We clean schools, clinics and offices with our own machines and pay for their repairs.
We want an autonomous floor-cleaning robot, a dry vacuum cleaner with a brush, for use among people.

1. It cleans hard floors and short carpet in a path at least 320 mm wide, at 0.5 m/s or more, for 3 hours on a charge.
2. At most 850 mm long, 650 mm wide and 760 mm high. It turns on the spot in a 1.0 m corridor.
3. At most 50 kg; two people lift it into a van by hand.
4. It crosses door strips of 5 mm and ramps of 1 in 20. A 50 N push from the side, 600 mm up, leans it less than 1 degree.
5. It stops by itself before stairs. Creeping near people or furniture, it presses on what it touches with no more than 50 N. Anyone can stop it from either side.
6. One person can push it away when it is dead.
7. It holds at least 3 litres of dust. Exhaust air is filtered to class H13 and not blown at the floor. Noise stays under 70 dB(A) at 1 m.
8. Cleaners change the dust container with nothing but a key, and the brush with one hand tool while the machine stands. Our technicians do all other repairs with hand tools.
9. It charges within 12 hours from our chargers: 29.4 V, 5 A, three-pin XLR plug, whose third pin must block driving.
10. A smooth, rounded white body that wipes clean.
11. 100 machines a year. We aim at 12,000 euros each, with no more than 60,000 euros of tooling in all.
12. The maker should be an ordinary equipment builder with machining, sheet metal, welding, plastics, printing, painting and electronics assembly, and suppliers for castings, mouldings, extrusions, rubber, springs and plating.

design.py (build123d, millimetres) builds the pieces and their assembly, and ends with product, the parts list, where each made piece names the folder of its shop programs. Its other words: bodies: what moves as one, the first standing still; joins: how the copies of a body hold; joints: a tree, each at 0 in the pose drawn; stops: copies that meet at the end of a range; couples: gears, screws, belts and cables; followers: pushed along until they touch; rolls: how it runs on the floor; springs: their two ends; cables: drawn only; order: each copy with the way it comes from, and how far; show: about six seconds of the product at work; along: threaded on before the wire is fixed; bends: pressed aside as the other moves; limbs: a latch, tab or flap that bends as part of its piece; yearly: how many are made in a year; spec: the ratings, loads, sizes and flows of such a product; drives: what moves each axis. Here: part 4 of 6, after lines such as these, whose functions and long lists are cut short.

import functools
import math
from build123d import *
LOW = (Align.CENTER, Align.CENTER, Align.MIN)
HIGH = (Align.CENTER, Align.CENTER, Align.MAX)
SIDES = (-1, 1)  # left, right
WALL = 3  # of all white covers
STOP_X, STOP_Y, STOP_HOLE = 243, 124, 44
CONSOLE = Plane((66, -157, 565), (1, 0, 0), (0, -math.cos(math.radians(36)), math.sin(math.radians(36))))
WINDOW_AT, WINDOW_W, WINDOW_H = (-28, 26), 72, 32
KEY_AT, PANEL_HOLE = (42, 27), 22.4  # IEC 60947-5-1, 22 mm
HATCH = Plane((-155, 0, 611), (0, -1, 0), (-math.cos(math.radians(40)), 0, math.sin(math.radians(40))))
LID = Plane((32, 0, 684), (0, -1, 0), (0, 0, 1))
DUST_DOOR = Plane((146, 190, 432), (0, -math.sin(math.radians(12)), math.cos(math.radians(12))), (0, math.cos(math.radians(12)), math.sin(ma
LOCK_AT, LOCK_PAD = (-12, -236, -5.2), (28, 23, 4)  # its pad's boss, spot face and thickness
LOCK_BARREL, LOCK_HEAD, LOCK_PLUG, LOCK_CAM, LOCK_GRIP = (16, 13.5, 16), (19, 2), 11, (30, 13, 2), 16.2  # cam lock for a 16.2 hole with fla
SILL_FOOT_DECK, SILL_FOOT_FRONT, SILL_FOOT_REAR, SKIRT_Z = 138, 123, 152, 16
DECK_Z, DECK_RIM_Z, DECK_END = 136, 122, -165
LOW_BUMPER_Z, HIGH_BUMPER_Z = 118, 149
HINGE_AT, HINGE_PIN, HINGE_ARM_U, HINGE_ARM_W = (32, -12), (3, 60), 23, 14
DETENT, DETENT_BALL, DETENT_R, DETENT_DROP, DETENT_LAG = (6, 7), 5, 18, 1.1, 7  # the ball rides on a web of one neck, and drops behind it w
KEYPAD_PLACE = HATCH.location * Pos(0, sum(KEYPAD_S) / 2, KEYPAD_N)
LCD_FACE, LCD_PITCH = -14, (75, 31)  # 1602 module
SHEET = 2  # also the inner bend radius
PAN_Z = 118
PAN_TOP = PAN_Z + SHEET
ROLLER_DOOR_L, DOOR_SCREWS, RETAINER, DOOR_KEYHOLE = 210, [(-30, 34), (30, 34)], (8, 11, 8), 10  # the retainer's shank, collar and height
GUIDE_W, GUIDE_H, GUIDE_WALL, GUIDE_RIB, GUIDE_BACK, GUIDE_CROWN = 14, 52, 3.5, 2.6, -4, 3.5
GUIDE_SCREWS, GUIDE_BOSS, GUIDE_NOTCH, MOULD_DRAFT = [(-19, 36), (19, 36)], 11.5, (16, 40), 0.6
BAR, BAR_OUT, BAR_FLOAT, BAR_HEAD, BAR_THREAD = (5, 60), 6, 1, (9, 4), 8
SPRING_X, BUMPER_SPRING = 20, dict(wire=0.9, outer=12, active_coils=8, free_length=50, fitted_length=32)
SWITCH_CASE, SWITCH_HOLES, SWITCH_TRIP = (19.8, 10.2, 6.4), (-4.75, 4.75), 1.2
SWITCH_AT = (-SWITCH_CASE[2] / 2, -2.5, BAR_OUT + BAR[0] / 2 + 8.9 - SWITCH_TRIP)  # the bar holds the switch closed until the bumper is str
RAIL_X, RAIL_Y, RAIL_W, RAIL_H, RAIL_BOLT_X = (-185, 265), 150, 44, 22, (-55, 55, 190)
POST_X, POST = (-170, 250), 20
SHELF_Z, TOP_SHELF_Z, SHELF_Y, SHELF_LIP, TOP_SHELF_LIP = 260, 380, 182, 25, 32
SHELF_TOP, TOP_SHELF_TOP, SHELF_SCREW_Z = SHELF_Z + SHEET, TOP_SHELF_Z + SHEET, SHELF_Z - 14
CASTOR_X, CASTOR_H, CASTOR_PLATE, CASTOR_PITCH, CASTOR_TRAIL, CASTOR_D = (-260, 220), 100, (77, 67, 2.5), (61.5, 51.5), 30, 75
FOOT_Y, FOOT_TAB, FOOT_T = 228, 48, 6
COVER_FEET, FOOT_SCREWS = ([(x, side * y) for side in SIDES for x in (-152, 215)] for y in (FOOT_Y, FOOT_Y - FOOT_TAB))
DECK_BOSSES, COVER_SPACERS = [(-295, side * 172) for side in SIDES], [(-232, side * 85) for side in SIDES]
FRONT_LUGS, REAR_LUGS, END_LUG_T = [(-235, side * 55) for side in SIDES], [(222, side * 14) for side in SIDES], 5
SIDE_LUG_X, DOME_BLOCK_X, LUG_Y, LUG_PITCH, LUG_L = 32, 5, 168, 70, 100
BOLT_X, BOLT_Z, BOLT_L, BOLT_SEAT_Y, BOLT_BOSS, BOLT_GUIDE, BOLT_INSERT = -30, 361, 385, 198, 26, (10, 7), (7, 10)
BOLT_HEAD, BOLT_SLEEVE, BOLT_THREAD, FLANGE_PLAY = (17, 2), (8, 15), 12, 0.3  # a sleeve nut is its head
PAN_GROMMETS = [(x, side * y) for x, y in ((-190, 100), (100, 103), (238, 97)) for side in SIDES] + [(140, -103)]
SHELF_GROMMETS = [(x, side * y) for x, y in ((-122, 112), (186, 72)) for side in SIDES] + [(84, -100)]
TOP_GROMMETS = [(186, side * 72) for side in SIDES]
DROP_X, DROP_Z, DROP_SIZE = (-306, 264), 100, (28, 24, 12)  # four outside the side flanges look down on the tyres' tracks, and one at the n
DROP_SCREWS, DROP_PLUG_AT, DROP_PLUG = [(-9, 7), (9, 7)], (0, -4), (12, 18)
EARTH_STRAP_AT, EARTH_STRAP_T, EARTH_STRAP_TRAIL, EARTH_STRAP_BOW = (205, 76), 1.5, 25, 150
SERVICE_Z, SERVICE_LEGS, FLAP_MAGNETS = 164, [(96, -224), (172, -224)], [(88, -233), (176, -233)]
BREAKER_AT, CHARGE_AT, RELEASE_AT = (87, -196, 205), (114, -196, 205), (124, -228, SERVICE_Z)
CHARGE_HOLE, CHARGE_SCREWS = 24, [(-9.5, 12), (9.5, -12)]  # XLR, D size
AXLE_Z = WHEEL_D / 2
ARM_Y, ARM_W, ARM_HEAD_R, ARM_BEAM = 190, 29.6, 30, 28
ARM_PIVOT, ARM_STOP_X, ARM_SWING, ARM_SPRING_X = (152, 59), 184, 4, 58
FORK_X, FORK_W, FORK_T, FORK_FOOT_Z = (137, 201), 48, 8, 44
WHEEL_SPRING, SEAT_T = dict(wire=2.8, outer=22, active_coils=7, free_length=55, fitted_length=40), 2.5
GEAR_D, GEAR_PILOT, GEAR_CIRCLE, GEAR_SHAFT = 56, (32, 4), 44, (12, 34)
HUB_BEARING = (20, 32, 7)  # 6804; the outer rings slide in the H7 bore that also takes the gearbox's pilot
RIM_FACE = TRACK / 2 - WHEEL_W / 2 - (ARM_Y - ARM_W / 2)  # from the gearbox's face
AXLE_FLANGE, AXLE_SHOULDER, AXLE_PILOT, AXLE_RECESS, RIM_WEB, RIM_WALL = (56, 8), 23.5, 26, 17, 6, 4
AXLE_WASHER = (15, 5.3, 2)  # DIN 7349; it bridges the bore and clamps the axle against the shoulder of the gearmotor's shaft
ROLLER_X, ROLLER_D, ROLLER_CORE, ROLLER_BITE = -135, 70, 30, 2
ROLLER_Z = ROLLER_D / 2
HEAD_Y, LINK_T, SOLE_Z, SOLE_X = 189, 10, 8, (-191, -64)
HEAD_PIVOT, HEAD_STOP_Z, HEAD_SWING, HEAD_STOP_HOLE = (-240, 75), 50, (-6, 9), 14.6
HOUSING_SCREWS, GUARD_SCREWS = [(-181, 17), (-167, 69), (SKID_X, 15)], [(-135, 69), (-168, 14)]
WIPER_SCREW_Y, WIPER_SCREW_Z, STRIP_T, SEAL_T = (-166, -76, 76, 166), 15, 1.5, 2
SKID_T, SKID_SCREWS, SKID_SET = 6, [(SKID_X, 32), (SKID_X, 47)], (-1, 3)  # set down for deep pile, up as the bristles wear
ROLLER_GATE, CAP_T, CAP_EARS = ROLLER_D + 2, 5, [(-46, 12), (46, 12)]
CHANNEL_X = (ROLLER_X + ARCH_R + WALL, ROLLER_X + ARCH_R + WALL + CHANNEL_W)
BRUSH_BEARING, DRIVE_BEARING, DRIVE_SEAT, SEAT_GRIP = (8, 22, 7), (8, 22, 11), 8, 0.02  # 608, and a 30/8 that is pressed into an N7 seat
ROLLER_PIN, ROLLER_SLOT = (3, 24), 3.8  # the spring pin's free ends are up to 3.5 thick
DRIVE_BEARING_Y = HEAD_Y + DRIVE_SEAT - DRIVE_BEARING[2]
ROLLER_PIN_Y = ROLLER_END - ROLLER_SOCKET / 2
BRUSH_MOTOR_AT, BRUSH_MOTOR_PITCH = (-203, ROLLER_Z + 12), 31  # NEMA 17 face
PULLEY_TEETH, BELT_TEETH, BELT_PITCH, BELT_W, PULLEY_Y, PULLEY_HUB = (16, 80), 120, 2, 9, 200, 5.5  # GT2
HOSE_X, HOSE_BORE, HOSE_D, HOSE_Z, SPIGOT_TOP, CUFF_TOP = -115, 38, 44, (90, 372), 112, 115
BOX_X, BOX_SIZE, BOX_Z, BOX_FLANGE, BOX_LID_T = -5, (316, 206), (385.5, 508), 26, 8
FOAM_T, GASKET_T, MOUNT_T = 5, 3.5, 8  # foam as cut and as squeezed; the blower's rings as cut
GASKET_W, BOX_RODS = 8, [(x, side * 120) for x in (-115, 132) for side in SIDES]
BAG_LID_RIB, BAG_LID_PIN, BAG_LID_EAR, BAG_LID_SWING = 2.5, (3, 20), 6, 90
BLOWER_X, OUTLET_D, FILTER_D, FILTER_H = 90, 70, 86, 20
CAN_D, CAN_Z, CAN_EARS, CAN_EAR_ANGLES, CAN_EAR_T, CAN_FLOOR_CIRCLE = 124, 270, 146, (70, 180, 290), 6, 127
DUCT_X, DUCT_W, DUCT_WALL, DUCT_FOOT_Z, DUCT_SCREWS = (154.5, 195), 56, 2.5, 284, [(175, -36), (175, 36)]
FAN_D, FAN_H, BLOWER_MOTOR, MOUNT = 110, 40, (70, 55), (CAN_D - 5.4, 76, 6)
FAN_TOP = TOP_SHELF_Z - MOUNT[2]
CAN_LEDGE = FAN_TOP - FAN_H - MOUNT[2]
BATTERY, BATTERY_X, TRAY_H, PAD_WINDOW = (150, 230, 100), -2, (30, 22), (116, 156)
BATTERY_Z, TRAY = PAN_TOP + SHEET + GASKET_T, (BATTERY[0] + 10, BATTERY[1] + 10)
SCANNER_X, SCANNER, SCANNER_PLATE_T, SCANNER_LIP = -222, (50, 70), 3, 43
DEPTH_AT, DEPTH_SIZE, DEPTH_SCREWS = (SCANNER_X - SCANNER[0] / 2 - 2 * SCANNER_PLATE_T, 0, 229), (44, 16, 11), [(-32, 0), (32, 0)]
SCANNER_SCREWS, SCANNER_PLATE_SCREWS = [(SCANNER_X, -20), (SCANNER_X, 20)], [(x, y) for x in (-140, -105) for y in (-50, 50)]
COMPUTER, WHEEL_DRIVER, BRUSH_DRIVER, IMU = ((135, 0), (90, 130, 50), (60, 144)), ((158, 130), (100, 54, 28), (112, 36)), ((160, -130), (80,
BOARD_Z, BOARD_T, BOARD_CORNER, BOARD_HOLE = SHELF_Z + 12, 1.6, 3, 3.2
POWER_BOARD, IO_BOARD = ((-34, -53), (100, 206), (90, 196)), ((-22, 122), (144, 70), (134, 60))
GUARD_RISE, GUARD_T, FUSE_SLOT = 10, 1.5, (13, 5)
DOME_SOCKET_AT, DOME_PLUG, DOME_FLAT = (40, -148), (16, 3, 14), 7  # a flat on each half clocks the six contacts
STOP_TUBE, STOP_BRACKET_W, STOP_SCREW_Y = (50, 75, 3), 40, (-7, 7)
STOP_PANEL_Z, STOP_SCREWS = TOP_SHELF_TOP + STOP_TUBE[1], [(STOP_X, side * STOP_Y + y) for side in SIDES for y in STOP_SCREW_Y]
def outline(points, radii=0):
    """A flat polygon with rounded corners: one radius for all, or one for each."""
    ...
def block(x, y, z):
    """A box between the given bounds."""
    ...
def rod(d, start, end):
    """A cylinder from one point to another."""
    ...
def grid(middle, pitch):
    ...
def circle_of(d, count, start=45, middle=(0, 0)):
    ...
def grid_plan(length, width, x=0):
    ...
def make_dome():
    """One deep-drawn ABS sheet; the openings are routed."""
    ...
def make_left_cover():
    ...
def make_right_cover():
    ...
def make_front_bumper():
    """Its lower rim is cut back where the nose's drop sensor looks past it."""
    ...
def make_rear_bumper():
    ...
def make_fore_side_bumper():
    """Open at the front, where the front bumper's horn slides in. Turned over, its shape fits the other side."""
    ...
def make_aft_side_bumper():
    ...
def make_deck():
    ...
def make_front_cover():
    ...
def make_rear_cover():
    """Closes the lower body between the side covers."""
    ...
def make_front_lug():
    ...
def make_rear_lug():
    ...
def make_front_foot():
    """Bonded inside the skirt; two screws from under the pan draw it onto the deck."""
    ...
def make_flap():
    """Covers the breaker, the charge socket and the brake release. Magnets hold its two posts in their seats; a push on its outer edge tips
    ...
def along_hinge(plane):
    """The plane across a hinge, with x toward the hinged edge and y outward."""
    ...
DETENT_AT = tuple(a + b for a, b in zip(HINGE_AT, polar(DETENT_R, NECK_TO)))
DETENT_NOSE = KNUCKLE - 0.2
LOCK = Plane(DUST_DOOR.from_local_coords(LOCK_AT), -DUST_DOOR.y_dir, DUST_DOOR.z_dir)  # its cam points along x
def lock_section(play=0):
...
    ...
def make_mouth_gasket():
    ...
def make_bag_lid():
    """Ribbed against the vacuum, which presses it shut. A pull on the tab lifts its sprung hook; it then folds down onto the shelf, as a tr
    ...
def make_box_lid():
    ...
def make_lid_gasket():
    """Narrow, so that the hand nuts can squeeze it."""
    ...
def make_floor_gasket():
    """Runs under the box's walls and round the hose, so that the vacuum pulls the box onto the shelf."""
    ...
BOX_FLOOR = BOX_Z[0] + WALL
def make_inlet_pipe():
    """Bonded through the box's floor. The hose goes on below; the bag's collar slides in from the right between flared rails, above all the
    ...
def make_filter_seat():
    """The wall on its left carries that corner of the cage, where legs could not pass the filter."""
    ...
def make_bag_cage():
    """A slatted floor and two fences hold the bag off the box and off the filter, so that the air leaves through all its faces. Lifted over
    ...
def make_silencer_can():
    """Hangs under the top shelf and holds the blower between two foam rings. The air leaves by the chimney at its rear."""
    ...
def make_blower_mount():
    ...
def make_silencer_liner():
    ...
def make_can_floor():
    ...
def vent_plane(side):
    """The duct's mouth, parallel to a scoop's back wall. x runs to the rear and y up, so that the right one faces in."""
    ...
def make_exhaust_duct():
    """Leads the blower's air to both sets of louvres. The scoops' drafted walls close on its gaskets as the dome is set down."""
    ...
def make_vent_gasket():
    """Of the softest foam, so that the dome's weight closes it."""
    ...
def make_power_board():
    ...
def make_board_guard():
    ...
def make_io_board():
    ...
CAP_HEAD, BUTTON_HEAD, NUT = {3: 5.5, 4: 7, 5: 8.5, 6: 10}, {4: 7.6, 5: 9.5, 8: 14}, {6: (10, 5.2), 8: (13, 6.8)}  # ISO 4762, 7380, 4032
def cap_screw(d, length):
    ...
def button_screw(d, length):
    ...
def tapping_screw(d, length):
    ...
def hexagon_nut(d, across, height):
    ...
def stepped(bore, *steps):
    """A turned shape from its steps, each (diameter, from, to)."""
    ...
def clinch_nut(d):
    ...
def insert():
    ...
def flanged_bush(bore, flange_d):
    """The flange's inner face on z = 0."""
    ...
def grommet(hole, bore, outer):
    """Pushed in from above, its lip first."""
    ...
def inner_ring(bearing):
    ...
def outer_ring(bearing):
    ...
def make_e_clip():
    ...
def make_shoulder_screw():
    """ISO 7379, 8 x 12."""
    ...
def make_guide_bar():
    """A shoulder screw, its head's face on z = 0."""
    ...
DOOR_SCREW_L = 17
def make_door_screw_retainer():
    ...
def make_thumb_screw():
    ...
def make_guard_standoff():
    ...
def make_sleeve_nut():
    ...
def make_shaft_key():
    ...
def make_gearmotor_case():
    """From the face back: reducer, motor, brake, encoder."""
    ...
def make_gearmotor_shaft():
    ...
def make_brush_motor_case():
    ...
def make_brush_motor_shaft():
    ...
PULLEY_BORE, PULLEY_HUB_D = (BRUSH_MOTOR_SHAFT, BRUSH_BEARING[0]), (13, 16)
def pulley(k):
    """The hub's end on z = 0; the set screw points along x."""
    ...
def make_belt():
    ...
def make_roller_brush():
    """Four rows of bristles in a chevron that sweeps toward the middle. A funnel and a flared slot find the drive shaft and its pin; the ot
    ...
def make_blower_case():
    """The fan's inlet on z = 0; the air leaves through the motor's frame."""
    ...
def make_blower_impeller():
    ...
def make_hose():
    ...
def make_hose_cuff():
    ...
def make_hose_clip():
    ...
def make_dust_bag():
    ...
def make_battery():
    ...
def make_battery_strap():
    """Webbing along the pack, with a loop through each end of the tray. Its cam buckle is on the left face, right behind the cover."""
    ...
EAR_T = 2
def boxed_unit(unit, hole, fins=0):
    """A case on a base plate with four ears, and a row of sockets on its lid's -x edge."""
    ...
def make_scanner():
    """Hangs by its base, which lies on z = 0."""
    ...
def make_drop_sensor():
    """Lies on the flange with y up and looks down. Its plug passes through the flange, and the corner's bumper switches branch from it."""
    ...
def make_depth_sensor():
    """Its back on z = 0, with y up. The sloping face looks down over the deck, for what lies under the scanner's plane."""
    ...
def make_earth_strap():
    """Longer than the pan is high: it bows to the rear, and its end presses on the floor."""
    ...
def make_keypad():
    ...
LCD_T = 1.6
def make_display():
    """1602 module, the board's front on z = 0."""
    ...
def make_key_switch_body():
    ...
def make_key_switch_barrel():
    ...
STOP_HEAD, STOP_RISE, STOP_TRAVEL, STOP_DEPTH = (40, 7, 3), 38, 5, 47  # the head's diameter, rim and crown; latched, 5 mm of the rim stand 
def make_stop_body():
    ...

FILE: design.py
def make_stop_head():
    d, rim, crown = STOP_HEAD
    with BuildPart() as head:
        with BuildSketch(Plane.XZ):
            with BuildLine():
                Polyline((0, STOP_RISE), (0, 10.2), (9, 10.2), (9, STOP_RISE - crown - rim), (d / 2, STOP_RISE - crown - rim), (d / 2, STOP_RISE - crown))
                TangentArc((0, STOP_RISE), (d / 2, STOP_RISE - crown), tangent=(1, 0))
            make_face()
        revolve(axis=Axis.Z)
        fillet([e for e in head.edges().filter_by(GeomType.CIRCLE) if e.is_closed and round(2 * e.radius) == d], 1.5)
    return head.part


def make_stop_contacts():
    with BuildPart() as contacts:
        add([block((-14.75, 14.75), (-14.75, 14.75), (-19, -13)), block((-10, 10), (-19, 19), (-STOP_DEPTH, -19))])
        with Locations((0, 0, -STOP_DEPTH)):
            with GridLocations(10, 28, 2, 2):
                Cylinder(3.2, 4, mode=Mode.SUBTRACT)  # terminal screws
    return contacts.part


BREAKER_PANEL, BREAKER_DEPTH = 4, 44


def make_breaker_case():
    """The panel's front is z = 0."""
    with BuildPart() as case:
        add([rod(12, (0, 0, -BREAKER_PANEL), (0, 0, 6)), block((-10, 10), (-16, 16), (-BREAKER_DEPTH, -BREAKER_PANEL))])
        Cylinder(4.1, 20, mode=Mode.SUBTRACT)
    return case.part


CHARGE_DEPTH = 24


def make_charge_socket():
    """The flange's back on z = 0. Pins as on mobility chargers: 1 plus, 2 minus, and 3, which the plug ties to minus to inhibit the drives."""
    with BuildPart() as socket:
        extrude(pierced(outline(grid_plan(26, 31), 3.5), (3.2, CHARGE_SCREWS)), amount=2)
        add(rod(CHARGE_HOLE - 0.4, (0, 0, 0), (0, 0, -CHARGE_DEPTH)))
        add(tube(19.4, 15.8, 18, -16), mode=Mode.SUBTRACT)
        add([rod(2.5, (*p, 2), (*p, -12)) for p in ((-4, 0), (4, 0), (0, -4))], mode=Mode.SUBTRACT)
    return socket.part


RELEASE_DEPTH = 30


def make_release_body():
    """The panel's top is z = 0."""
    with BuildPart() as body:
        add(stepped(0, (26, 0, 2), (22, -RELEASE_DEPTH, 0)))
        add(stepped(0, (8.2, -10, 2), (14.2, -10, -5.9)), mode=Mode.SUBTRACT)
    return body.part


def make_release_lever():
    """A quarter turn outward pulls both cables and lifts the wheels' brakes; a detent keeps it there."""
    with BuildPart() as lever:
        add(stepped(0, (14, -9.9, -6), (8, -6, 3), (14, 2.1, 12)))
        extrude(Plane.XY.offset(4) * outline(grid_plan(36, 6, 18), 2.5), amount=8)
    return lever.part


def make_dome_socket():
    """Its flange on z = 0, with six sprung pins."""
    with BuildPart() as socket:
        Cylinder(DOME_PLUG[0] / 2 + 1.5, 2, align=LOW)
        extrude(connector_section(), amount=-13)
        with PolarLocations(4.5, 6):
            Cylinder(0.75, DOME_PLUG[1], align=LOW)
    return socket.part


def make_dome_plug():
    with BuildPart() as plug:
        extrude(Plane.XY.offset(DOME_PLUG[1]) * connector_section(), amount=DOME_PLUG[2] - DOME_PLUG[1])
    return plug.part


LOCK_NUT_Z = (-4.5, -2)


def make_lock_barrel():
    """The door's pad is z = 0."""
    with BuildPart() as barrel:
        Cylinder(LOCK_HEAD[0] / 2, LOCK_HEAD[1], align=LOW)
        chamfer(barrel.edges().sort_by(Axis.Z)[-1], 0.8)
        extrude(lock_section(), amount=-LOCK_BARREL[2])
        Cylinder(LOCK_PLUG / 2 + 0.05, 3 * LOCK_BARREL[2], mode=Mode.SUBTRACT)
    return barrel.part


def make_lock_nut():
    with BuildPart() as nut:
        with BuildSketch(Plane.XY.offset(LOCK_NUT_Z[0])):
            RegularPolygon(LOCK_HEAD[0] / 2, 6, major_radius=False)
            Circle(LOCK_BARREL[0] / 2 + 0.05, mode=Mode.SUBTRACT)
        extrude(amount=LOCK_NUT_Z[1] - LOCK_NUT_Z[0])
    return nut.part


def make_lock_plug():
    length, width, thick = LOCK_CAM
    with BuildPart() as plug:
        add(stepped(0, (LOCK_PLUG, -LOCK_GRIP, LOCK_HEAD[1]), (7, -LOCK_GRIP - 5.5, -LOCK_GRIP)))
        extrude(Plane.XY.offset(-LOCK_GRIP) * outline(grid_plan(length + width / 2, width, length / 2 - width / 4), [3, 6, 6, 3]), amount=-thick)
        Box(2.3, 6.8, 28, mode=Mode.SUBTRACT)  # keyway
    return plug.part


def make_detent_body():
    """Its nose on z = 0."""
    with BuildPart() as body:
        Cylinder(DETENT[0] / 2, DETENT[1], align=HIGH)
        Cylinder(DETENT_BALL / 2 + 0.05, DETENT[1] - 1, align=HIGH, mode=Mode.SUBTRACT)
    return body.part


def make_detent_ball():
    with BuildPart() as ball:
        Sphere(DETENT_BALL / 2)
    return ball.part


def make_microswitch_case():
    """A broad side on z = 0, the origin between its holes, the plunger toward +y."""
    length, height, thick = SWITCH_CASE
    with BuildPart() as case:
        add(block((-length / 2, length / 2), (-2.9, height - 2.9), (0, thick)))
        add([rod(2.35, (x, 0, 0), (x, 0, thick)) for x in SWITCH_HOLES] + [rod(3.1, (-2.5, 4.5, thick / 2), (-2.5, 8, thick / 2))], mode=Mode.SUBTRACT)
    return case.part


def make_castor_plate():
    with BuildPart() as plate:
        extrude(pierced(outline(grid_plan(*CASTOR_PLATE[:2]), 6), (8.2, grid((0, 0), CASTOR_PITCH))), amount=-CASTOR_PLATE[2])
        add(stepped(0, (44, -6.5, -CASTOR_PLATE[2]), (10, -14.2, 0), (15, -16.5, -14.2)))  # upper race and king pin
    return plate.part


CASTOR_AXLE = (-CASTOR_TRAIL, CASTOR_D / 2 - CASTOR_H)


def make_castor_fork():
    crown, (x, z) = -11.5, CASTOR_AXLE
    with BuildPart() as fork:
        with BuildSketch(Plane.XZ):
            with Locations(CASTOR_AXLE):
                Circle(10.5)
            with Locations((0, crown - 4.5)):
                Rectangle(50, 9)
            make_hull()
        extrude(amount=18.5, both=True)
        add(block((-80, 80), (-16, 16), (-CASTOR_H, crown - 2.5)), mode=Mode.SUBTRACT)
        add(rod(48, (0, 0, crown), (0, 0, -6.7)))  # lower race
        add(rod(10.2, (0, 0, 0), (0, 0, -20)), mode=Mode.SUBTRACT)
        add([rod(8, (x, -24, z), (x, 24, z))] + [rod(14, (x, side * 18.5, z), (x, side * 23.5, z)) for side in SIDES])
    return fork.part


def make_castor_wheel():
    with BuildPart() as wheel:
        Cylinder(CASTOR_D / 2, 25)
        fillet(wheel.edges().filter_by(GeomType.CIRCLE), 4)
        with Locations((0, 0, -12.5), (0, 0, 12.5)):
            Cylinder(25, 14, mode=Mode.SUBTRACT)
        Cylinder(9, 31.6)
        Hole(4.1)
    return wheel.part


# ---------------------------------------------------------------- where each copy stands; left before right
HOME, FLIP = Location(), Rot(180, 0, 0)


def frame(origin, z, x=None):
    return Plane(origin, x_dir=x, z_dir=z).location


def upright(points, z):
    return [Pos(x, y, z) for x, y in points]


def hanging(points, z):
    return [Pos(x, y, z) * FLIP for x, y in points]


def within(frames, *places):
    return [outer * inner for outer in frames for inner in places]


def half_turn(x):
    return Pos(x, 0, 0) * Rot(0, 0, 180) * Pos(-x, 0, 0)

def rolled_over(top):
    return Pos(0, 0, SKIRT_Z + top) * FLIP


GUIDES = [plane.location for plane in STATIONS]
SWITCHES = within(GUIDES, frame(SWITCH_AT, (1, 0, 0), (0, -1, 0)))
DROPS, DEPTH_SENSOR = [plane.location for plane in DROP_STATIONS], frame(DEPTH_AT, (-1, 0, 0), (0, -1, 0))
DETENTS = [along_hinge(plane).location * Pos(*DETENT_AT, DETENT_NOSE) for plane in (HATCH, LID, DUST_DOOR)]
CHARGE_SOCKET, RELEASE = frame(CHARGE_AT, (0, -1, 0), (1, 0, 0)), Pos(RELEASE_AT)
HUBS = [frame((0, side * (ARM_Y - ARM_W / 2), AXLE_Z), (0, side, 0), (1, 0, 0)) for side in SIDES]
ARMS = [frame((0, side * ARM_Y, AXLE_Z), (0, -1, 0), (1, 0, 0)) for side in SIDES]
PINS = [frame((x, side * (ARM_Y + FORK_W / 2), ARM_PIVOT[1]), (0, -side, 0), (0, 0, 1)) for side in SIDES for x in (ARM_PIVOT[0], ARM_STOP_X)]
CASTORS = [Pos(x, 0, CASTOR_H) * Rot(0, 0, 180) for x in CASTOR_X]
STOPS = [Pos(STOP_X, side * STOP_Y, STOP_PANEL_Z) for side in SIDES]
KEY_SWITCH, DISPLAY = CONSOLE.location * Pos(KEY_AT), CONSOLE.location * Pos(*WINDOW_AT, LCD_FACE - 7.8)
BREAKER, BLOWER, SEAT_Z = frame(BREAKER_AT, (0, -1, 0), (1, 0, 0)), Pos(BLOWER_X, 0, FAN_TOP), AXLE_Z + ARM_BACK
WIPER = frame((SOLE_X[1], 0, 0), (1, 0, 0), (0, 1, 0))
BELT_WAY = (ROLLER_X - BRUSH_MOTOR_AT[0], 0, ROLLER_Z - BRUSH_MOTOR_AT[1])
LID_TOP = BOX_Z[1] + GASKET_T + BOX_LID_T
UNIT_PLACES = {name: Pos(*unit[0], SHELF_TOP) for name, unit in (("Wheel driver", WHEEL_DRIVER), ("Brush driver", BRUSH_DRIVER), ("Inertial unit", IMU))}


def across(points, y, sides=SIDES):
    """Places on the brush head's flanks, z pointing outward."""
    return [frame((x, side * y, z), (0, side, 0), (1, 0, 0)) for side in sides for x, z in points]


def hinge_pin(plane):
    return along_hinge(plane).location * Pos(*HINGE_AT, -HINGE_PIN[1] / 2)


PLACES = {
    # frame
    "Chassis pan": [Pos(0, 0, PAN_Z)],
    "Rail nut": hanging(RAIL_BOLTS, PAN_Z),
    "Pan nut": hanging(TRAY_BOLTS + COMPUTER_BOLTS + FOOT_SCREWS, PAN_Z) + upright(SPRING_SEATS + [EARTH_STRAP_AT], PAN_TOP),
    "Guide nut": within(GUIDES, *hanging(GUIDE_SCREWS, -SHEET)),
    "Door nut": within([ROLLER_DOOR.location], *hanging(DOOR_SCREWS, -2 * SHEET)),
    "Drop sensor nut": within(DROPS, *hanging(DROP_SCREWS, -SHEET)),
    "Pan grommet": upright(PAN_GROMMETS, PAN_Z),
    "Rail": [Pos(0, side * RAIL_Y, PAN_TOP) for side in SIDES],
    "Rail screw": upright(RAIL_BOLTS, POST_Z),
    "Post": upright(POSTS, POST_Z),
    "Post screw": hanging(POSTS, PAN_Z) + upright(POSTS, TOP_SHELF_TOP),
    "Shelf": [Pos(0, 0, SHELF_Z)],
    "Shelf nut": hanging(SIDE_LUGS + REAR_LUGS + SCANNER_PLATE_SCREWS, SHELF_Z),
    "Unit nut": hanging(SHELF_UNIT_BOLTS, SHELF_Z),
    "Standoff": upright(BOARD_BOLTS, SHELF_Z),
    "Shelf grommet": upright(SHELF_GROMMETS, SHELF_Z),
    "Shelf screw": [frame((x + way * (POST / 2 + SHEET), side * RAIL_Y, SHELF_SCREW_Z), (way, 0, 0)) for x, way in zip(POST_X, (1, -1)) for side in SIDES],
    "Top shelf": [Pos(0, 0, TOP_SHELF_Z)],
    "Top shelf nut": upright(CAN_BOLTS, TOP_SHELF_TOP) + hanging(STOP_SCREWS + DUCT_SCREWS, TOP_SHELF_Z),
    "Top shelf grommet": upright(TOP_GROMMETS, TOP_SHELF_Z),
    "Earth strap": [Pos(*EARTH_STRAP_AT, PAN_Z)],
    "Earth strap screw": hanging([EARTH_STRAP_AT], PAN_Z - EARTH_STRAP_T),
    # castors
    "Castor riser": [Pos(x, 0, CASTOR_H) for x in CASTOR_X],
    "Castor plate": CASTORS,
    "Castor fork": CASTORS,
    "Castor wheel": within(CASTORS, frame((CASTOR_AXLE[0], 0, CASTOR_AXLE[1]), (0, 1, 0))),
    "Castor bolt": upright(CASTOR_BOLTS, PAN_TOP),
    "Castor nut": hanging(CASTOR_BOLTS, CASTOR_H - CASTOR_PLATE[2]),
    # wheel arms and wheels
    "Arm fork": [Pos(0, side * ARM_Y, PAN_Z) for side in SIDES],
    "Fork screw": upright(FORK_BOLTS, PAN_TOP),
    "Arm pin": PINS,
    "Pin clip": within(PINS, Pos(0, 0, FORK_W + 0.22)),
    "Wheel arm": ARMS,
    "Arm bush": within(ARMS, Pos(*ARM_PIVOT_AT, ARM_W / 2), Pos(*ARM_PIVOT_AT, -ARM_W / 2) * FLIP),
    "Stop buffer": within(ARMS, Pos(ARM_STOP_AT)),
    "Spring seat": upright(SPRING_SEATS, SEAT_Z) + hanging(SPRING_SEATS, PAN_Z),
    "Seat screw": upright(SPRING_SEATS, SEAT_Z + SEAT_T + SEAT_SPIGOT[1]) + hanging(SPRING_SEATS, PAN_Z - SEAT_T - SEAT_SPIGOT[1]),
    "Wheel spring": upright(SPRING_SEATS, SEAT_Z + SEAT_T),
    "Axle beam": [Pos(0, 0, BEAM_Z)],
    "Beam screw, thread lock": hanging(BEAM_BOLTS, BEAM_Z),
    "Wheel gearmotor": HUBS,
    "Gearmotor shaft": HUBS,
    "Gearmotor screw": within(HUBS, *upright(circle_of(GEAR_CIRCLE, 4), ARM_W)),
    "Shaft key": HUBS,
    "Hub bearing outer ring": within(HUBS, Pos(0, 0, AXLE_START), Pos(0, 0, ARM_W - HUB_BEARING[2])),
    "Hub bearing inner ring": within(HUBS, Pos(0, 0, AXLE_START), Pos(0, 0, ARM_W - HUB_BEARING[2])),
    "Bearing spacer": within(HUBS, Pos(0, 0, AXLE_START + HUB_BEARING[2])),
    "Wheel axle": HUBS,
    "Axle washer": within(HUBS, Pos(0, 0, AXLE_FLOOR)),
    "Axle screw, thread lock": within(HUBS, Pos(0, 0, AXLE_FLOOR + AXLE_WASHER[2])),
    "Wheel rim": within(HUBS, Pos(0, 0, RIM_FACE)),
    "Tyre": within(HUBS, Pos(0, 0, RIM_FACE)),
    "Wheel screw, thread lock": within(HUBS, *upright(circle_of(GEAR_CIRCLE, 4), RIM_FACE + RIM_WEB)),
    # brush head
    "Head hanger": [frame((HEAD_PIVOT[0], side * HANGER_FACE, PAN_Z), (0, 0, -1), (side, 0, 0)) for side in SIDES],
    "Hanger screw": upright(HANGER_BOLTS, PAN_TOP),
    "Head pivot screw": across([HEAD_PIVOT], HANGER_FACE),
    "Head stop screw": across([HEAD_STOP_AT], HANGER_FACE),
    "Left link": [frame((0, -HEAD_Y, 0), (0, 1, 0), (-1, 0, 0))],
    "Right link": [frame((0, HEAD_Y, 0), (0, -1, 0), (1, 0, 0))],
    "Link bush": within(across([HEAD_PIVOT], HEAD_Y), FLIP),
    "Brush housing": [HOME],
    "Hose spigot": [HOME],
    "Channel wedge": [frame((sum(CHANNEL_X) / 2, 0, 0), (0, 0, 1), (0, side, 0)) for side in SIDES],
    "Front lip": [HOME],
    "Side seal": [frame((0, y, 0), (0, -1, 0), (1, 0, 0)) for y in (SEAL_T - HEAD_Y, HEAD_Y)],
    "Housing screw": across(HOUSING_SCREWS, HEAD_Y + LINK_T),
    "Bearing cap": [frame((ROLLER_X, HEAD_Y, ROLLER_Z), (0, 1, 0), (-1, 0, 0))],
    "Cap screw": across(CAP_SCREWS, HEAD_Y + LINK_T + CAP_T, [1]),
    "Roller bearing outer ring": across([ROLLER_AT], HEAD_Y, [1]),
    "Roller bearing inner ring": across([ROLLER_AT], HEAD_Y, [1]),
    "Drive bearing outer ring": across([ROLLER_AT], DRIVE_BEARING_Y, [-1]),
    "Drive bearing inner ring": across([ROLLER_AT], DRIVE_BEARING_Y, [-1]),
    "Roller shaft": across([ROLLER_AT], 0, [-1]),
    "Roller brush": across([ROLLER_AT], 0, [-1]),
    "Roller pin": [frame((ROLLER_X - ROLLER_PIN[1] / 2, -ROLLER_PIN_Y, ROLLER_Z), (1, 0, 0))],
    "Brush motor": across([BRUSH_MOTOR_AT], HEAD_Y, [-1]),
    "Brush motor shaft": across([BRUSH_MOTOR_AT], HEAD_Y, [-1]),
    "Brush motor screw": across(BRUSH_MOTOR_SCREWS, HEAD_Y + LINK_T, [-1]),
    "Motor pulley": across([BRUSH_MOTOR_AT], PULLEY_Y, [-1]),
    "Roller pulley": across([ROLLER_AT], PULLEY_Y, [-1]),
    "Pulley set screw": [frame((x, -PULLEY_Y - PULLEY_HUB / 2, z), (1, 0, 0)) * Pos(0, 0, bore / 2 + 4) for (x, z), bore in zip((BRUSH_MOTOR_AT, ROLLER_AT), PULLEY_BORE)],
    "Brush belt": [frame((BRUSH_MOTOR_AT[0], -BELT_Y, BRUSH_MOTOR_AT[1]), (0, 1, 0), BELT_WAY)],
    "Belt guard": across([(0, 0)], HEAD_Y + LINK_T, [-1]),
    "Guard screw": across(GUARD_SCREWS, HEAD_Y + LINK_T + 3, [-1]),
    "Skid": [frame((0, y, 0), (0, -1, 0), (1, 0, 0)) for y in (-HEAD_Y - LINK_T, HEAD_Y + LINK_T + SKID_T)],
    "Skid screw": across(SKID_SCREWS, HEAD_Y + LINK_T + SKID_T),
    "Wiper": [WIPER],
    "Wiper strip": [WIPER * Pos(0, 0, SEAL_T)],
    "Wiper screw": within([WIPER], *upright([(y, WIPER_SCREW_Z) for y in WIPER_SCREW_Y], SEAL_T + STRIP_T)),
    # suction
    "Suction hose": [Pos(HOSE_X, 0, CUFF_TOP)],
    "Hose cuff": [Pos(HOSE_X, 0, HOSE_Z[0])],
    "Hose clip": [Pos(HOSE_X, 0, HOSE_Z[0] + 6), Pos(HOSE_X, 0, HOSE_Z[1] - 16)],
    "Silencer can": [Pos(BLOWER_X, 0, 0)],
    "Can screw, thread lock": hanging(CAN_BOLTS, TOP_SHELF_Z - CAN_EAR_T),
    "Blower mount": [Pos(BLOWER_X, 0, z - (MOUNT_T - MOUNT[2]) / 2) for z in (CAN_LEDGE, FAN_TOP)],
    "Blower": [BLOWER],
    "Blower impeller": [BLOWER],
    "Silencer liner": [Pos(BLOWER_X, 0, CAN_Z)],
    "Can floor": [Pos(BLOWER_X, 0, CAN_Z - SHEET)],
    "Can floor screw": within([Pos(BLOWER_X, 0, 0)], *hanging(CAN_FLOOR_BOLTS, CAN_Z - SHEET)),
    "Exhaust duct": [HOME],
    "Duct screw": upright(DUCT_SCREWS, TOP_SHELF_TOP + CAN_EAR_T),
    "Vent gasket": [vent_plane(-1).location, vent_plane(1).offset(-FOAM_T).location],
    "Floor gasket": [Pos(0, 0, TOP_SHELF_TOP)],
    "Dust box": [BOX_PLACE],
    "Box mouth": [MOUTH.location],
    "Mouth gasket": [MOUTH.location],
    "Bag lid": [MOUTH.location],
    "Bag lid pin": [MOUTH.location * frame((side * (EAR_END - BAG_LID_PIN[1]), *BAG_LID_AXIS), (side, 0, 0)) for side in SIDES],
    "Bag cage": [HOME],
    "Inlet pipe": [Pos(HOSE_X, 0, BOX_FLOOR)],
    "Filter seat": [Pos(BLOWER_X, 0, BOX_FLOOR)],
    "Motor filter": [Pos(BLOWER_X, 0, BOX_FLOOR + WALL)],
    "Dust bag": [HOME],
    "Lid gasket": [Pos(BOX_X, 0, BOX_Z[1] + GASKET_T - FOAM_T)],
    "Box lid": [Pos(BOX_X, 0, BOX_Z[1] + GASKET_T)],
    "Box rod": upright(BOX_RODS, LID_TOP + 13),
    "Rod nut": upright(BOX_RODS, TOP_SHELF_TOP) + hanging(BOX_RODS, TOP_SHELF_Z),
    "Lid nut": upright(BOX_RODS, LID_TOP),
    # electrics
    "Battery tray": [Pos(BATTERY_X, 0, PAN_TOP)],
    "Tray screw": upright(TRAY_BOLTS, PAN_TOP + SHEET),
    "Battery pad": [Pos(BATTERY_X, 0, PAN_TOP + SHEET)],
    "Battery": [Pos(BATTERY_X, 0, BATTERY_Z)],
    "Battery strap": [Pos(BATTERY_X, 0, PAN_TOP)],
    "Computer": [Pos(*COMPUTER[0], PAN_TOP)],
    "Computer screw": upright(COMPUTER_BOLTS, PAN_TOP + EAR_T),
    **{name: [place] for name, place in UNIT_PLACES.items()},
    "Unit screw": upright(SHELF_UNIT_BOLTS, SHELF_TOP + EAR_T),
    "Power board": [Pos(*POWER_BOARD[0], BOARD_Z)],
    "Input board": [Pos(*IO_BOARD[0], BOARD_Z)],
    "Guard standoff": upright(POWER_BOLTS, BOARD_Z + BOARD_T),
    "Board guard": [Pos(*POWER_BOARD[0], BOARD_Z + BOARD_T + GUARD_RISE)],
    "Board screw": upright(POWER_BOLTS, BOARD_Z + BOARD_T + GUARD_RISE + GUARD_T) + upright(IO_BOLTS, BOARD_Z + BOARD_T),
    "Scanner plate": [Pos(0, 0, SHELF_TOP)],
    "Scanner plate nut": hanging(FRONT_LUGS, SHELF_TOP),
    "Scanner plate screw": upright(SCANNER_PLATE_SCREWS, SHELF_TOP + SCANNER_PLATE_T),
    "Laser scanner": [Pos(SCANNER_X, 0, SHELF_TOP)],
    "Scanner screw": upright(SCANNER_SCREWS, SHELF_TOP + SCANNER_PLATE_T),
    "Depth sensor": [DEPTH_SENSOR],
    "Depth sensor nut": within([DEPTH_SENSOR], *hanging(DEPTH_SCREWS, -SCANNER_PLATE_T)),
    "Depth sensor screw": within([DEPTH_SENSOR], *upright(DEPTH_SCREWS, EAR_T)),
    "Drop sensor": DROPS,
    "Drop sensor screw": within(DROPS, *upright(DROP_SCREWS, DROP_SIZE[2])),
    "Service panel": [HOME],
    "Panel insert": hanging(SERVICE_LEGS, PAN_TOP),
    "Panel screw": hanging(SERVICE_LEGS, PAN_Z),
    "Panel magnet": upright(FLAP_MAGNETS, SERVICE_Z - 3),
    "Main breaker": [BREAKER],
    "Breaker button": [BREAKER],
    "Breaker nut": [BREAKER],
    "Charge socket": [CHARGE_SOCKET],
    "Charge socket screw": within([CHARGE_SOCKET], *upright(CHARGE_SCREWS, 2)),
    "Brake release": [RELEASE],
    "Release lever": [RELEASE],
    "Release nut": [RELEASE * Pos(0, 0, -5) * FLIP],
    "Dome socket": [Pos(*DOME_SOCKET_AT, TOP_SHELF_TOP)],
    "Dome socket nut": hanging([DOME_SOCKET_AT], TOP_SHELF_Z),
    "Dome plug": [Pos(*DOME_SOCKET_AT, TOP_SHELF_TOP)],
    "Stop bracket": [Pos(STOP_X, side * STOP_Y, TOP_SHELF_TOP) for side in SIDES],
    "Stop bracket screw": upright(STOP_SCREWS, TOP_SHELF_TOP + STOP_TUBE[2]),
    "Emergency stop body": STOPS,
    "Emergency stop head": STOPS,
    "Emergency stop nut": within(STOPS, Pos(0, 0, -STOP_TUBE[2]) * FLIP),
    "Emergency stop contacts": STOPS,
    # bumpers
    "Front bumper": [HOME],
    "Bumper horn": [rolled_over(LOW_BUMPER_Z), HOME],
    "Fore side bumper": [HOME],
    "Door bumper": [rolled_over(LOW_BUMPER_Z)],
    "Roller door": [ROLLER_DOOR.location],
    "Door screw retainer": within([ROLLER_DOOR.location], *upright(DOOR_SCREWS, 0)),
    "Door screw": within([ROLLER_DOOR.location], *upright(DOOR_SCREWS, RETAINER[2])),
    "Aft side bumper": [HOME, rolled_over(HIGH_BUMPER_Z)],
    "Rear bumper": [HOME],
    "Bumper carrier": GUIDES,
    "Carrier insert": within(GUIDES, frame((0, GUIDE_H / 2 + BAR_THREAD, BAR_OUT), (0, 1, 0))),
    "Bumper spring": within(GUIDES, Pos(SPRING_X, 0, SPRING_SEAT_Z)),
    "Guide bar": within(GUIDES, frame((0, BAR_FOOT, BAR_OUT), (0, -1, 0))),
    "Bumper guide": GUIDES,
    "Guide screw": within(GUIDES, *upright(GUIDE_SCREWS, GUIDE_TOP)),
    "Bumper switch": SWITCHES,
    "Switch plunger": within(SWITCHES, frame((-2.5, 6.1 - SWITCH_TRIP, SWITCH_CASE[2] / 2), (0, 1, 0))),
    "Switch screw": within(SWITCHES, *hanging([(x, 0) for x in SWITCH_HOLES], 0)),
    # covers
    "Deck": [HOME],
    "Deck boss": upright(DECK_BOSSES + COVER_SPACERS, PAN_TOP),
    "Deck insert": hanging(DECK_BOSSES, PAN_TOP),
    "Deck screw": hanging(DECK_BOSSES, PAN_Z),
    "Front cover": [HOME],
    "Front lug": [HOME],
    "Front foot": [HOME],
    "Front cover insert": hanging(COVER_SPACERS, DECK_Z),
    "Front cover screw": hanging(COVER_SPACERS, PAN_Z),
    "Rear cover": [HOME],
    "Rear lug": [HOME],
    "Left cover": [HOME],
    "Right cover": [HOME],
    "Cover lug": [HOME, half_turn(SIDE_LUG_X)],
    "Lug screw": upright(FRONT_LUGS, SHELF_TOP + SCANNER_PLATE_T + END_LUG_T) + upright(REAR_LUGS, SHELF_TOP + END_LUG_T) + upright(SIDE_LUGS, SHELF_TOP + 6),
    "Cover foot": [Pos(x, y, PAN_TOP) * Rot(0, 0, 180 * (y > 0)) for x, y in COVER_FEET],
    "Foot screw": upright(FOOT_SCREWS, PAN_TOP + FOOT_T),
    "Flap": [HOME],
    "Flap magnet": upright(FLAP_MAGNETS, SERVICE_Z),
    "Dome": [HOME],
    "Dome block": [HOME],
    "Dome insert": across([(BOLT_X, BOLT_Z)], -SHELF_Y - FLANGE_PLAY, [1]),
    "Bolt guide": across([(BOLT_X, BOLT_Z)], 0, [1]),
    "Dome bolt": across([(BOLT_X, BOLT_Z)], BOLT_SEAT_Y - BOLT_SLEEVE[1] + BOLT_THREAD - 0.5, [1]),
    "Dome bolt head, thread lock": across([(BOLT_X, BOLT_Z)], BOLT_SEAT_Y, [1]),
    "Dust door frame": [HOME],
    "Dust door": [HOME],
    "Cam lock barrel": [LOCK.location],
    "Cam lock plug": [LOCK.location],
    "Cam lock nut": [LOCK.location * Pos(0, 0, -LOCK_PAD[2] - LOCK_NUT_Z[1])],
    "Hatch frame": [HOME],
    "Hatch": [HOME],
    "Lid frame": [HOME],
    "Top lid": [HOME],
    "Hinge pin": [hinge_pin(plane) for plane in (HATCH, LID, DUST_DOOR)],
    "Detent body": DETENTS,
    "Detent ball": within(DETENTS, Pos(0, 0, HINGE_ARM_U - HINGE_ARM_W / 2 - DETENT_NOSE - DETENT_BALL / 2)),
    "Keypad": [KEYPAD_PLACE],
    "Display bezel": [CONSOLE.location],
    "Window pane": [CONSOLE.location * Pos(0, 0, -2.5)],
    "Display": [DISPLAY],
    "Display screw": within([DISPLAY], *hanging(grid((0, 0), LCD_PITCH), -LCD_T)),
    "Key switch": [KEY_SWITCH],
    "Key switch barrel": [KEY_SWITCH],
    "Key switch nut": [KEY_SWITCH * Pos(0, 0, -WALL) * FLIP],
}


def placed(name, piece):
    return [place * piece for place in PLACES[name]]


if __name__ == "__main__":
    assembly = Compound(children=[
        *placed("Chassis pan", make_chassis_pan()),  # Chassis pan
        *placed("Rail nut", clinch_nut(5)),  # Rail nut
        *placed("Pan nut", clinch_nut(4)),  # Pan nut
        *placed("Guide nut", clinch_nut(5)),  # Guide nut
        *placed("Door nut", clinch_nut(5)),  # Door nut
        *placed("Drop sensor nut", clinch_nut(3)),  # Drop sensor nut
        *placed("Pan grommet", grommet(20, 15, 24)),  # Pan grommet
        *placed("Rail", make_rail()),  # Rail
        *placed("Rail screw", cap_screw(5, 10)),  # Rail screw
        *placed("Post", make_post()),  # Post
        *placed("Post screw", button_screw(5, 14)),  # Post screw
        *placed("Shelf", make_shelf()),  # Shelf
        *placed("Shelf nut", clinch_nut(4)),  # Shelf nut
        *placed("Unit nut", clinch_nut(3)),  # Unit nut
        *placed("Standoff", tube(4.2, 3, 12)),  # Standoff
        *placed("Shelf grommet", grommet(30, 24, 35)),  # Shelf grommet
        *placed("Shelf screw", cap_screw(5, 14)),  # Shelf screw
        *placed("Top shelf", make_top_shelf()),  # Top shelf
        *placed("Top shelf nut", clinch_nut(4)),  # Top shelf nut
        *placed("Top shelf grommet", grommet(30, 24, 35)),  # Top shelf grommet
        *placed("Earth strap", make_earth_strap()),  # Earth strap
        *placed("Earth strap screw", cap_screw(4, 8)),  # Earth strap screw
        *placed("Castor riser", make_castor_riser()),  # Castor riser
        *placed("Castor plate", make_castor_plate()),  # Castor plate
        *placed("Castor fork", make_castor_fork()),  # Castor fork
        *placed("Castor wheel", make_castor_wheel()),  # Castor wheel
        *placed("Castor bolt", button_screw(8, 30)),  # Castor bolt
        *placed("Castor nut", hexagon_nut(8, *NUT[8])),  # Castor nut
        *placed("Arm fork", make_arm_fork()),  # Arm fork
        *placed("Fork screw", cap_screw(5, 10)),  # Fork screw
        *placed("Arm pin", make_arm_pin()),  # Arm pin
        *placed("Pin clip", make_e_clip()),  # Pin clip
        *placed("Wheel arm", make_wheel_arm()),  # Wheel arm
        *placed("Arm bush", flanged_bush(10, 18)),  # Arm bush
        *placed("Stop buffer", make_stop_buffer()),  # Stop buffer
        *placed("Spring seat", make_spring_seat()),  # Spring seat
        *placed("Seat screw", cap_screw(4, 16)),  # Seat screw
        *placed("Wheel spring", make_wheel_spring()),  # Wheel spring
        *placed("Axle beam", make_axle_beam()),  # Axle beam
        *placed("Beam screw, thread lock", cap_screw(6, 25)),  # Beam screw, thread lock
        *placed("Wheel gearmotor", make_gearmotor_case()),  # Wheel gearmotor
        *placed("Gearmotor shaft", make_gearmotor_shaft()),  # Gearmotor shaft
        *placed("Gearmotor screw", cap_screw(5, 40)),  # Gearmotor screw
        *placed("Shaft key", make_shaft_key()),  # Shaft key
        *placed("Hub bearing outer ring", outer_ring(HUB_BEARING)),  # Hub bearing outer ring
        *placed("Hub bearing inner ring", inner_ring(HUB_BEARING)),  # Hub bearing inner ring
        *placed("Bearing spacer", make_bearing_spacer()),  # Bearing spacer
        *placed("Wheel axle", make_wheel_axle()),  # Wheel axle
        *placed("Axle washer", tube(*AXLE_WASHER)),  # Axle washer
        *placed("Axle screw, thread lock", cap_screw(5, 12)),  # Axle screw, thread lock
        *placed("Wheel rim", make_wheel_rim()),  # Wheel rim
        *placed("Tyre", make_tyre()),  # Tyre
        *placed("Wheel screw, thread lock", cap_screw(5, 14)),  # Wheel screw, thread lock
        *placed("Head hanger", make_head_hanger()),  # Head hanger
        *placed("Hanger screw", cap_screw(5, 10)),  # Hanger screw
        *placed("Head pivot screw", make_shoulder_screw()),  # Head pivot screw
        *placed("Head stop screw", make_shoulder_screw()),  # Head stop screw
        *placed("Left link", make_left_link()),  # Left link
        *placed("Right link", make_right_link()),  # Right link
        *placed("Link bush", flanged_bush(8, 15)),  # Link bush
        *placed("Brush housing", make_brush_housing()),  # Brush housing
        *placed("Hose spigot", make_hose_spigot()),  # Hose spigot
        *placed("Channel wedge", make_channel_wedge()),  # Channel wedge
        *placed("Front lip", make_front_lip()),  # Front lip
        *placed("Side seal", make_side_seal()),  # Side seal
        *placed("Housing screw", tapping_screw(3.5, 19)),  # Housing screw
        *placed("Bearing cap", make_bearing_cap()),  # Bearing cap
        *placed("Cap screw", make_thumb_screw()),  # Cap screw
        *placed("Roller bearing outer ring", outer_ring(BRUSH_BEARING)),  # Roller bearing outer ring
        *placed("Roller bearing inner ring", inner_ring(BRUSH_BEARING)),  # Roller bearing inner ring
        *placed("Drive bearing outer ring", outer_ring(DRIVE_BEARING)),  # Drive bearing outer ring
        *placed("Drive bearing inner ring", inner_ring(DRIVE_BEARING)),  # Drive bearing inner ring
        *placed("Roller shaft", make_roller_shaft()),  # Roller shaft
        *placed("Roller brush", make_roller_brush()),  # Roller brush
        *placed("Roller pin", tube(ROLLER_PIN[0], 1.8, ROLLER_PIN[1])),  # Roller pin
        *placed("Brush motor", make_brush_motor_case()),  # Brush motor
        *placed("Brush motor shaft", make_brush_motor_shaft()),  # Brush motor shaft
        *placed("Brush motor screw", cap_screw(3, 16)),  # Brush motor screw
        *placed("Motor pulley", pulley(0)),  # Motor pulley
        *placed("Roller pulley", pulley(1)),  # Roller pulley
        *placed("Pulley set screw", stepped(0, (3, -4, 0))),  # Pulley set screw
        *placed("Brush belt", make_belt()),  # Brush belt
        *placed("Belt guard", make_belt_guard()),  # Belt guard
        *placed("Guard screw", cap_screw(3, 10)),  # Guard screw
        *placed("Skid", make_skid()),  # Skid
        *placed("Skid screw", button_screw(4, 14)),  # Skid screw
        *placed("Wiper", make_wiper()),  # Wiper
        *placed("Wiper strip", make_wiper_strip()),  # Wiper strip
        *placed("Wiper screw", tapping_screw(3.5, 13)),  # Wiper screw
        *placed("Suction hose", make_hose()),  # Suction hose
        *placed("Hose cuff", make_hose_cuff()),  # Hose cuff

        *placed("Hose clip", make_hose_clip()),  # Hose clip
        *placed("Silencer can", make_silencer_can()),  # Silencer can
        *placed("Can screw, thread lock", cap_screw(4, 10)),  # Can screw, thread lock
        *placed("Blower mount", make_blower_mount()),  # Blower mount
        *placed("Blower", make_blower_case()),  # Blower
        *placed("Blower impeller", make_blower_impeller()),  # Blower impeller
        *placed("Silencer liner", make_silencer_liner()),  # Silencer liner
        *placed("Can floor", make_can_floor()),  # Can floor
        *placed("Can floor screw", tapping_screw(3.5, 13)),  # Can floor screw
        *placed("Exhaust duct", make_exhaust_duct()),  # Exhaust duct
        *placed("Duct screw", cap_screw(4, 12)),  # Duct screw
        *placed("Vent gasket", make_vent_gasket()),  # Vent gasket
        *placed("Floor gasket", make_floor_gasket()),  # Floor gasket
        *placed("Dust box", make_dust_box()),  # Dust box
        *placed("Box mouth", make_box_mouth()),  # Box mouth
        *placed("Mouth gasket", make_mouth_gasket()),  # Mouth gasket
        *placed("Bag lid", make_bag_lid()),  # Bag lid
        *placed("Bag lid pin", stepped(0, (BAG_LID_PIN[0], 0, BAG_LID_PIN[1]))),  # Bag lid pin
        *placed("Bag cage", make_bag_cage()),  # Bag cage
        *placed("Inlet pipe", make_inlet_pipe()),  # Inlet pipe
        *placed("Filter seat", make_filter_seat()),  # Filter seat
        *placed("Motor filter", stepped(0, (FILTER_D + 2, 0, FILTER_H))),  # Motor filter
        *placed("Dust bag", make_dust_bag()),  # Dust bag
        *placed("Lid gasket", make_lid_gasket()),  # Lid gasket
        *placed("Box lid", make_box_lid()),  # Box lid
        *placed("Box rod", stepped(0, (6, -160, 0))),  # Box rod
        *placed("Rod nut", hexagon_nut(6, *NUT[6])),  # Rod nut
        *placed("Lid nut", stepped(6, (12, 0, 7.8), (24, 7.8, 13.8))),  # Lid nut
        *placed("Battery tray", make_battery_tray()),  # Battery tray
        *placed("Tray screw", button_screw(4, 8)),  # Tray screw
        *placed("Battery pad", make_battery_pad()),  # Battery pad
        *placed("Battery", make_battery()),  # Battery
        *placed("Battery strap", make_battery_strap()),  # Battery strap
        *placed("Computer", boxed_unit(COMPUTER, 4.5, 9)),  # Computer
        *placed("Computer screw", cap_screw(4, 8)),  # Computer screw
        *placed("Wheel driver", boxed_unit(WHEEL_DRIVER, 3.4, 10)),  # Wheel driver
        *placed("Brush driver", boxed_unit(BRUSH_DRIVER, 3.4, 8)),  # Brush driver
        *placed("Inertial unit", boxed_unit(IMU, 3.4)),  # Inertial unit
        *placed("Unit screw", cap_screw(3, 6)),  # Unit screw
        *placed("Power board", make_power_board()),  # Power board
        *placed("Input board", make_io_board()),  # Input board
        *placed("Guard standoff", make_guard_standoff()),  # Guard standoff
        *placed("Board guard", make_board_guard()),  # Board guard
        *placed("Board screw", cap_screw(3, 6)),  # Board screw
        *placed("Scanner plate", make_scanner_plate()),  # Scanner plate
        *placed("Scanner plate nut", clinch_nut(4)),  # Scanner plate nut
        *placed("Scanner plate screw", cap_screw(4, 8)),  # Scanner plate screw
        *placed("Laser scanner", make_scanner()),  # Laser scanner
        *placed("Scanner screw", cap_screw(3, 8)),  # Scanner screw
        *placed("Depth sensor", make_depth_sensor()),  # Depth sensor
        *placed("Depth sensor nut", clinch_nut(3)),  # Depth sensor nut
        *placed("Depth sensor screw", cap_screw(3, 8)),  # Depth sensor screw
        *placed("Drop sensor", make_drop_sensor()),  # Drop sensor
        *placed("Drop sensor screw", cap_screw(3, 16)),  # Drop sensor screw
        *placed("Service panel", make_service_panel()),  # Service panel
        *placed("Panel insert", insert()),  # Panel insert
        *placed("Panel screw", button_screw(4, 10)),  # Panel screw
        *placed("Panel magnet", stepped(0, (8, 0, 3))),  # Panel magnet
        *placed("Main breaker", make_breaker_case()),  # Main breaker
        *placed("Breaker button", stepped(0, (8, -5, 14))),  # Breaker button
        *placed("Breaker nut", hexagon_nut(12, 15, 2.5)),  # Breaker nut
        *placed("Charge socket", make_charge_socket()),  # Charge socket
        *placed("Charge socket screw", tapping_screw(2.9, 9.5)),  # Charge socket screw
        *placed("Brake release", make_release_body()),  # Brake release
        *placed("Release lever", make_release_lever()),  # Release lever
        *placed("Release nut", tube(27, 22, 5)),  # Release nut
        *placed("Dome socket", make_dome_socket()),  # Dome socket
        *placed("Dome socket nut", hexagon_nut(16, 19, 3)),  # Dome socket nut
        *placed("Dome plug", make_dome_plug()),  # Dome plug
        *placed("Stop bracket", make_stop_bracket()),  # Stop bracket
        *placed("Stop bracket screw", cap_screw(4, 8)),  # Stop bracket screw
        *placed("Emergency stop body", make_stop_body()),  # Emergency stop body
        *placed("Emergency stop head", make_stop_head()),  # Emergency stop head
        *placed("Emergency stop nut", tube(29, 22, 6)),  # Emergency stop nut
        *placed("Emergency stop contacts", make_stop_contacts()),  # Emergency stop contacts
        *placed("Front bumper", make_front_bumper()),  # Front bumper
        *placed("Bumper horn", make_bumper_horn()),  # Bumper horn
        *placed("Fore side bumper", make_fore_side_bumper()),  # Fore side bumper
        *placed("Door bumper", make_door_bumper()),  # Door bumper
        *placed("Roller door", make_roller_door()),  # Roller door
        *placed("Door screw retainer", make_door_screw_retainer()),  # Door screw retainer
        *placed("Door screw", cap_screw(5, DOOR_SCREW_L)),  # Door screw
        *placed("Aft side bumper", make_aft_side_bumper()),  # Aft side bumper
        *placed("Rear bumper", make_rear_bumper()),  # Rear bumper
        *placed("Bumper carrier", make_bumper_carrier()),  # Bumper carrier
        *placed("Carrier insert", insert()),  # Carrier insert
        *placed("Bumper spring", make_bumper_spring()),  # Bumper spring
        *placed("Guide bar", make_guide_bar()),  # Guide bar
        *placed("Bumper guide", make_bumper_guide()),  # Bumper guide
        *placed("Guide screw", button_screw(5, 20)),  # Guide screw
        *placed("Bumper switch", make_microswitch_case()),  # Bumper switch
        *placed("Switch plunger", stepped(0, (3, 0, 2.8))),  # Switch plunger
        *placed("Switch screw", tapping_screw(2.2, 13)),  # Switch screw
        *placed("Deck", make_deck()),  # Deck
        *placed("Deck boss", make_deck_boss()),  # Deck boss
        *placed("Deck insert", insert()),  # Deck insert
        *placed("Deck screw", button_screw(4, 10)),  # Deck screw
        *placed("Front cover", make_front_cover()),  # Front cover
        *placed("Front lug", make_front_lug()),  # Front lug
        *placed("Front foot", make_front_foot()),  # Front foot
        *placed("Front cover insert", insert()),  # Front cover insert
        *placed("Front cover screw", cap_screw(4, 25)),  # Front cover screw
        *placed("Rear cover", make_rear_cover()),  # Rear cover
        *placed("Rear lug", make_rear_lug()),  # Rear lug
        *placed("Left cover", make_left_cover()),  # Left cover
        *placed("Right cover", make_right_cover()),  # Right cover
        *placed("Cover lug", make_cover_lug()),  # Cover lug
        *placed("Lug screw", cap_screw(4, 12)),  # Lug screw
        *placed("Cover foot", make_cover_foot()),  # Cover foot
        *placed("Foot screw", cap_screw(4, 12)),  # Foot screw
        *placed("Flap", make_flap()),  # Flap
        *placed("Flap magnet", stepped(0, (8, 0, 3))),  # Flap magnet
        *placed("Dome", make_dome()),  # Dome
        *placed("Dome block", make_dome_block()),  # Dome block
        *placed("Dome insert", tube(BOLT_INSERT[0], 6, BOLT_INSERT[1], -BOLT_INSERT[1])),  # Dome insert
        *placed("Bolt guide", make_bolt_guide()),  # Bolt guide
        *placed("Dome bolt", stepped(0, (6, -BOLT_L, 0))),  # Dome bolt
        *placed("Dome bolt head, thread lock", make_sleeve_nut()),  # Dome bolt head, thread lock
        *placed("Dust door frame", make_dust_door_frame()),  # Dust door frame
        *placed("Dust door", make_dust_door()),  # Dust door
        *placed("Cam lock barrel", make_lock_barrel()),  # Cam lock barrel
        *placed("Cam lock plug", make_lock_plug()),  # Cam lock plug
        *placed("Cam lock nut", make_lock_nut()),  # Cam lock nut
        *placed("Hatch frame", make_hatch_frame()),  # Hatch frame
        *placed("Hatch", make_hatch()),  # Hatch
        *placed("Lid frame", make_lid_frame()),  # Lid frame
        *placed("Top lid", make_top_lid()),  # Top lid
        *placed("Hinge pin", stepped(0, (HINGE_PIN[0], 0, HINGE_PIN[1]))),  # Hinge pin
        *placed("Detent body", make_detent_body()),  # Detent body
        *placed("Detent ball", make_detent_ball()),  # Detent ball
        *placed("Keypad", make_keypad()),  # Keypad
        *placed("Display bezel", make_display_bezel()),  # Display bezel
        *placed("Window pane", make_window_pane()),  # Window pane
        *placed("Display", make_display()),  # Display
        *placed("Display screw", tapping_screw(2.2, 6.5)),  # Display screw
        *placed("Key switch", make_key_switch_body()),  # Key switch
        *placed("Key switch barrel", make_key_switch_barrel()),  # Key switch barrel
        *placed("Key switch nut", tube(27, 22, 5)),  # Key switch nut
    ])


# ---------------------------------------------------------------- the product
STEEL_SHEET, ALUMINIUM_SHEET, ALUMINIUM = "galvanised steel DX51D", "aluminium 5052-H32", "aluminium 6061-T6"
WHITE, BLUE = "#f2f2f0 paint", "#1443d6 paint"
CASTOR = "swivel castor with a 77 x 67 top plate and a 75 mm rubber wheel, 60 kg"
GEARMOTOR = "gearmotor 24 V 60 W, 6 N m at 75 rpm: brushless motor, planetary gearbox 40:1, magnetic encoder and spring brake 0.4 N m with a hand release for a Bowden cable"
BRUSH_DRIVE = "brushless motor 24 V 60 W 3000 rpm, 42 square, with Hall sensors"
BLOWER_UNIT = "brushless suction motor with fan, 24 V 200 W 18000 rpm, with its driver, PWM speed input, Hall sensors and thermal cut-out"
BREAKER_UNIT = "thermal circuit breaker switch, push-pull, 28 V 30 A"
RELEASE_UNIT = "quarter-turn control for two Bowden cables, for a 22 mm hole, with nut, detent and one NO contact, 24 V 1 A"
DOME_UNIT = "round spring-contact connector, 6 pins, 2 A: socket for a 16 mm hole with one flat, with its nut, and contact head with the same flat"
STOP_UNIT = "emergency stop switch for a 22 mm hole, 40 mm mushroom, two NC contacts, 24 V 3 A"
KEY_UNIT = "key switch 22 mm, flush bezel, 2 positions, 1 NO, 24 V 1 A"
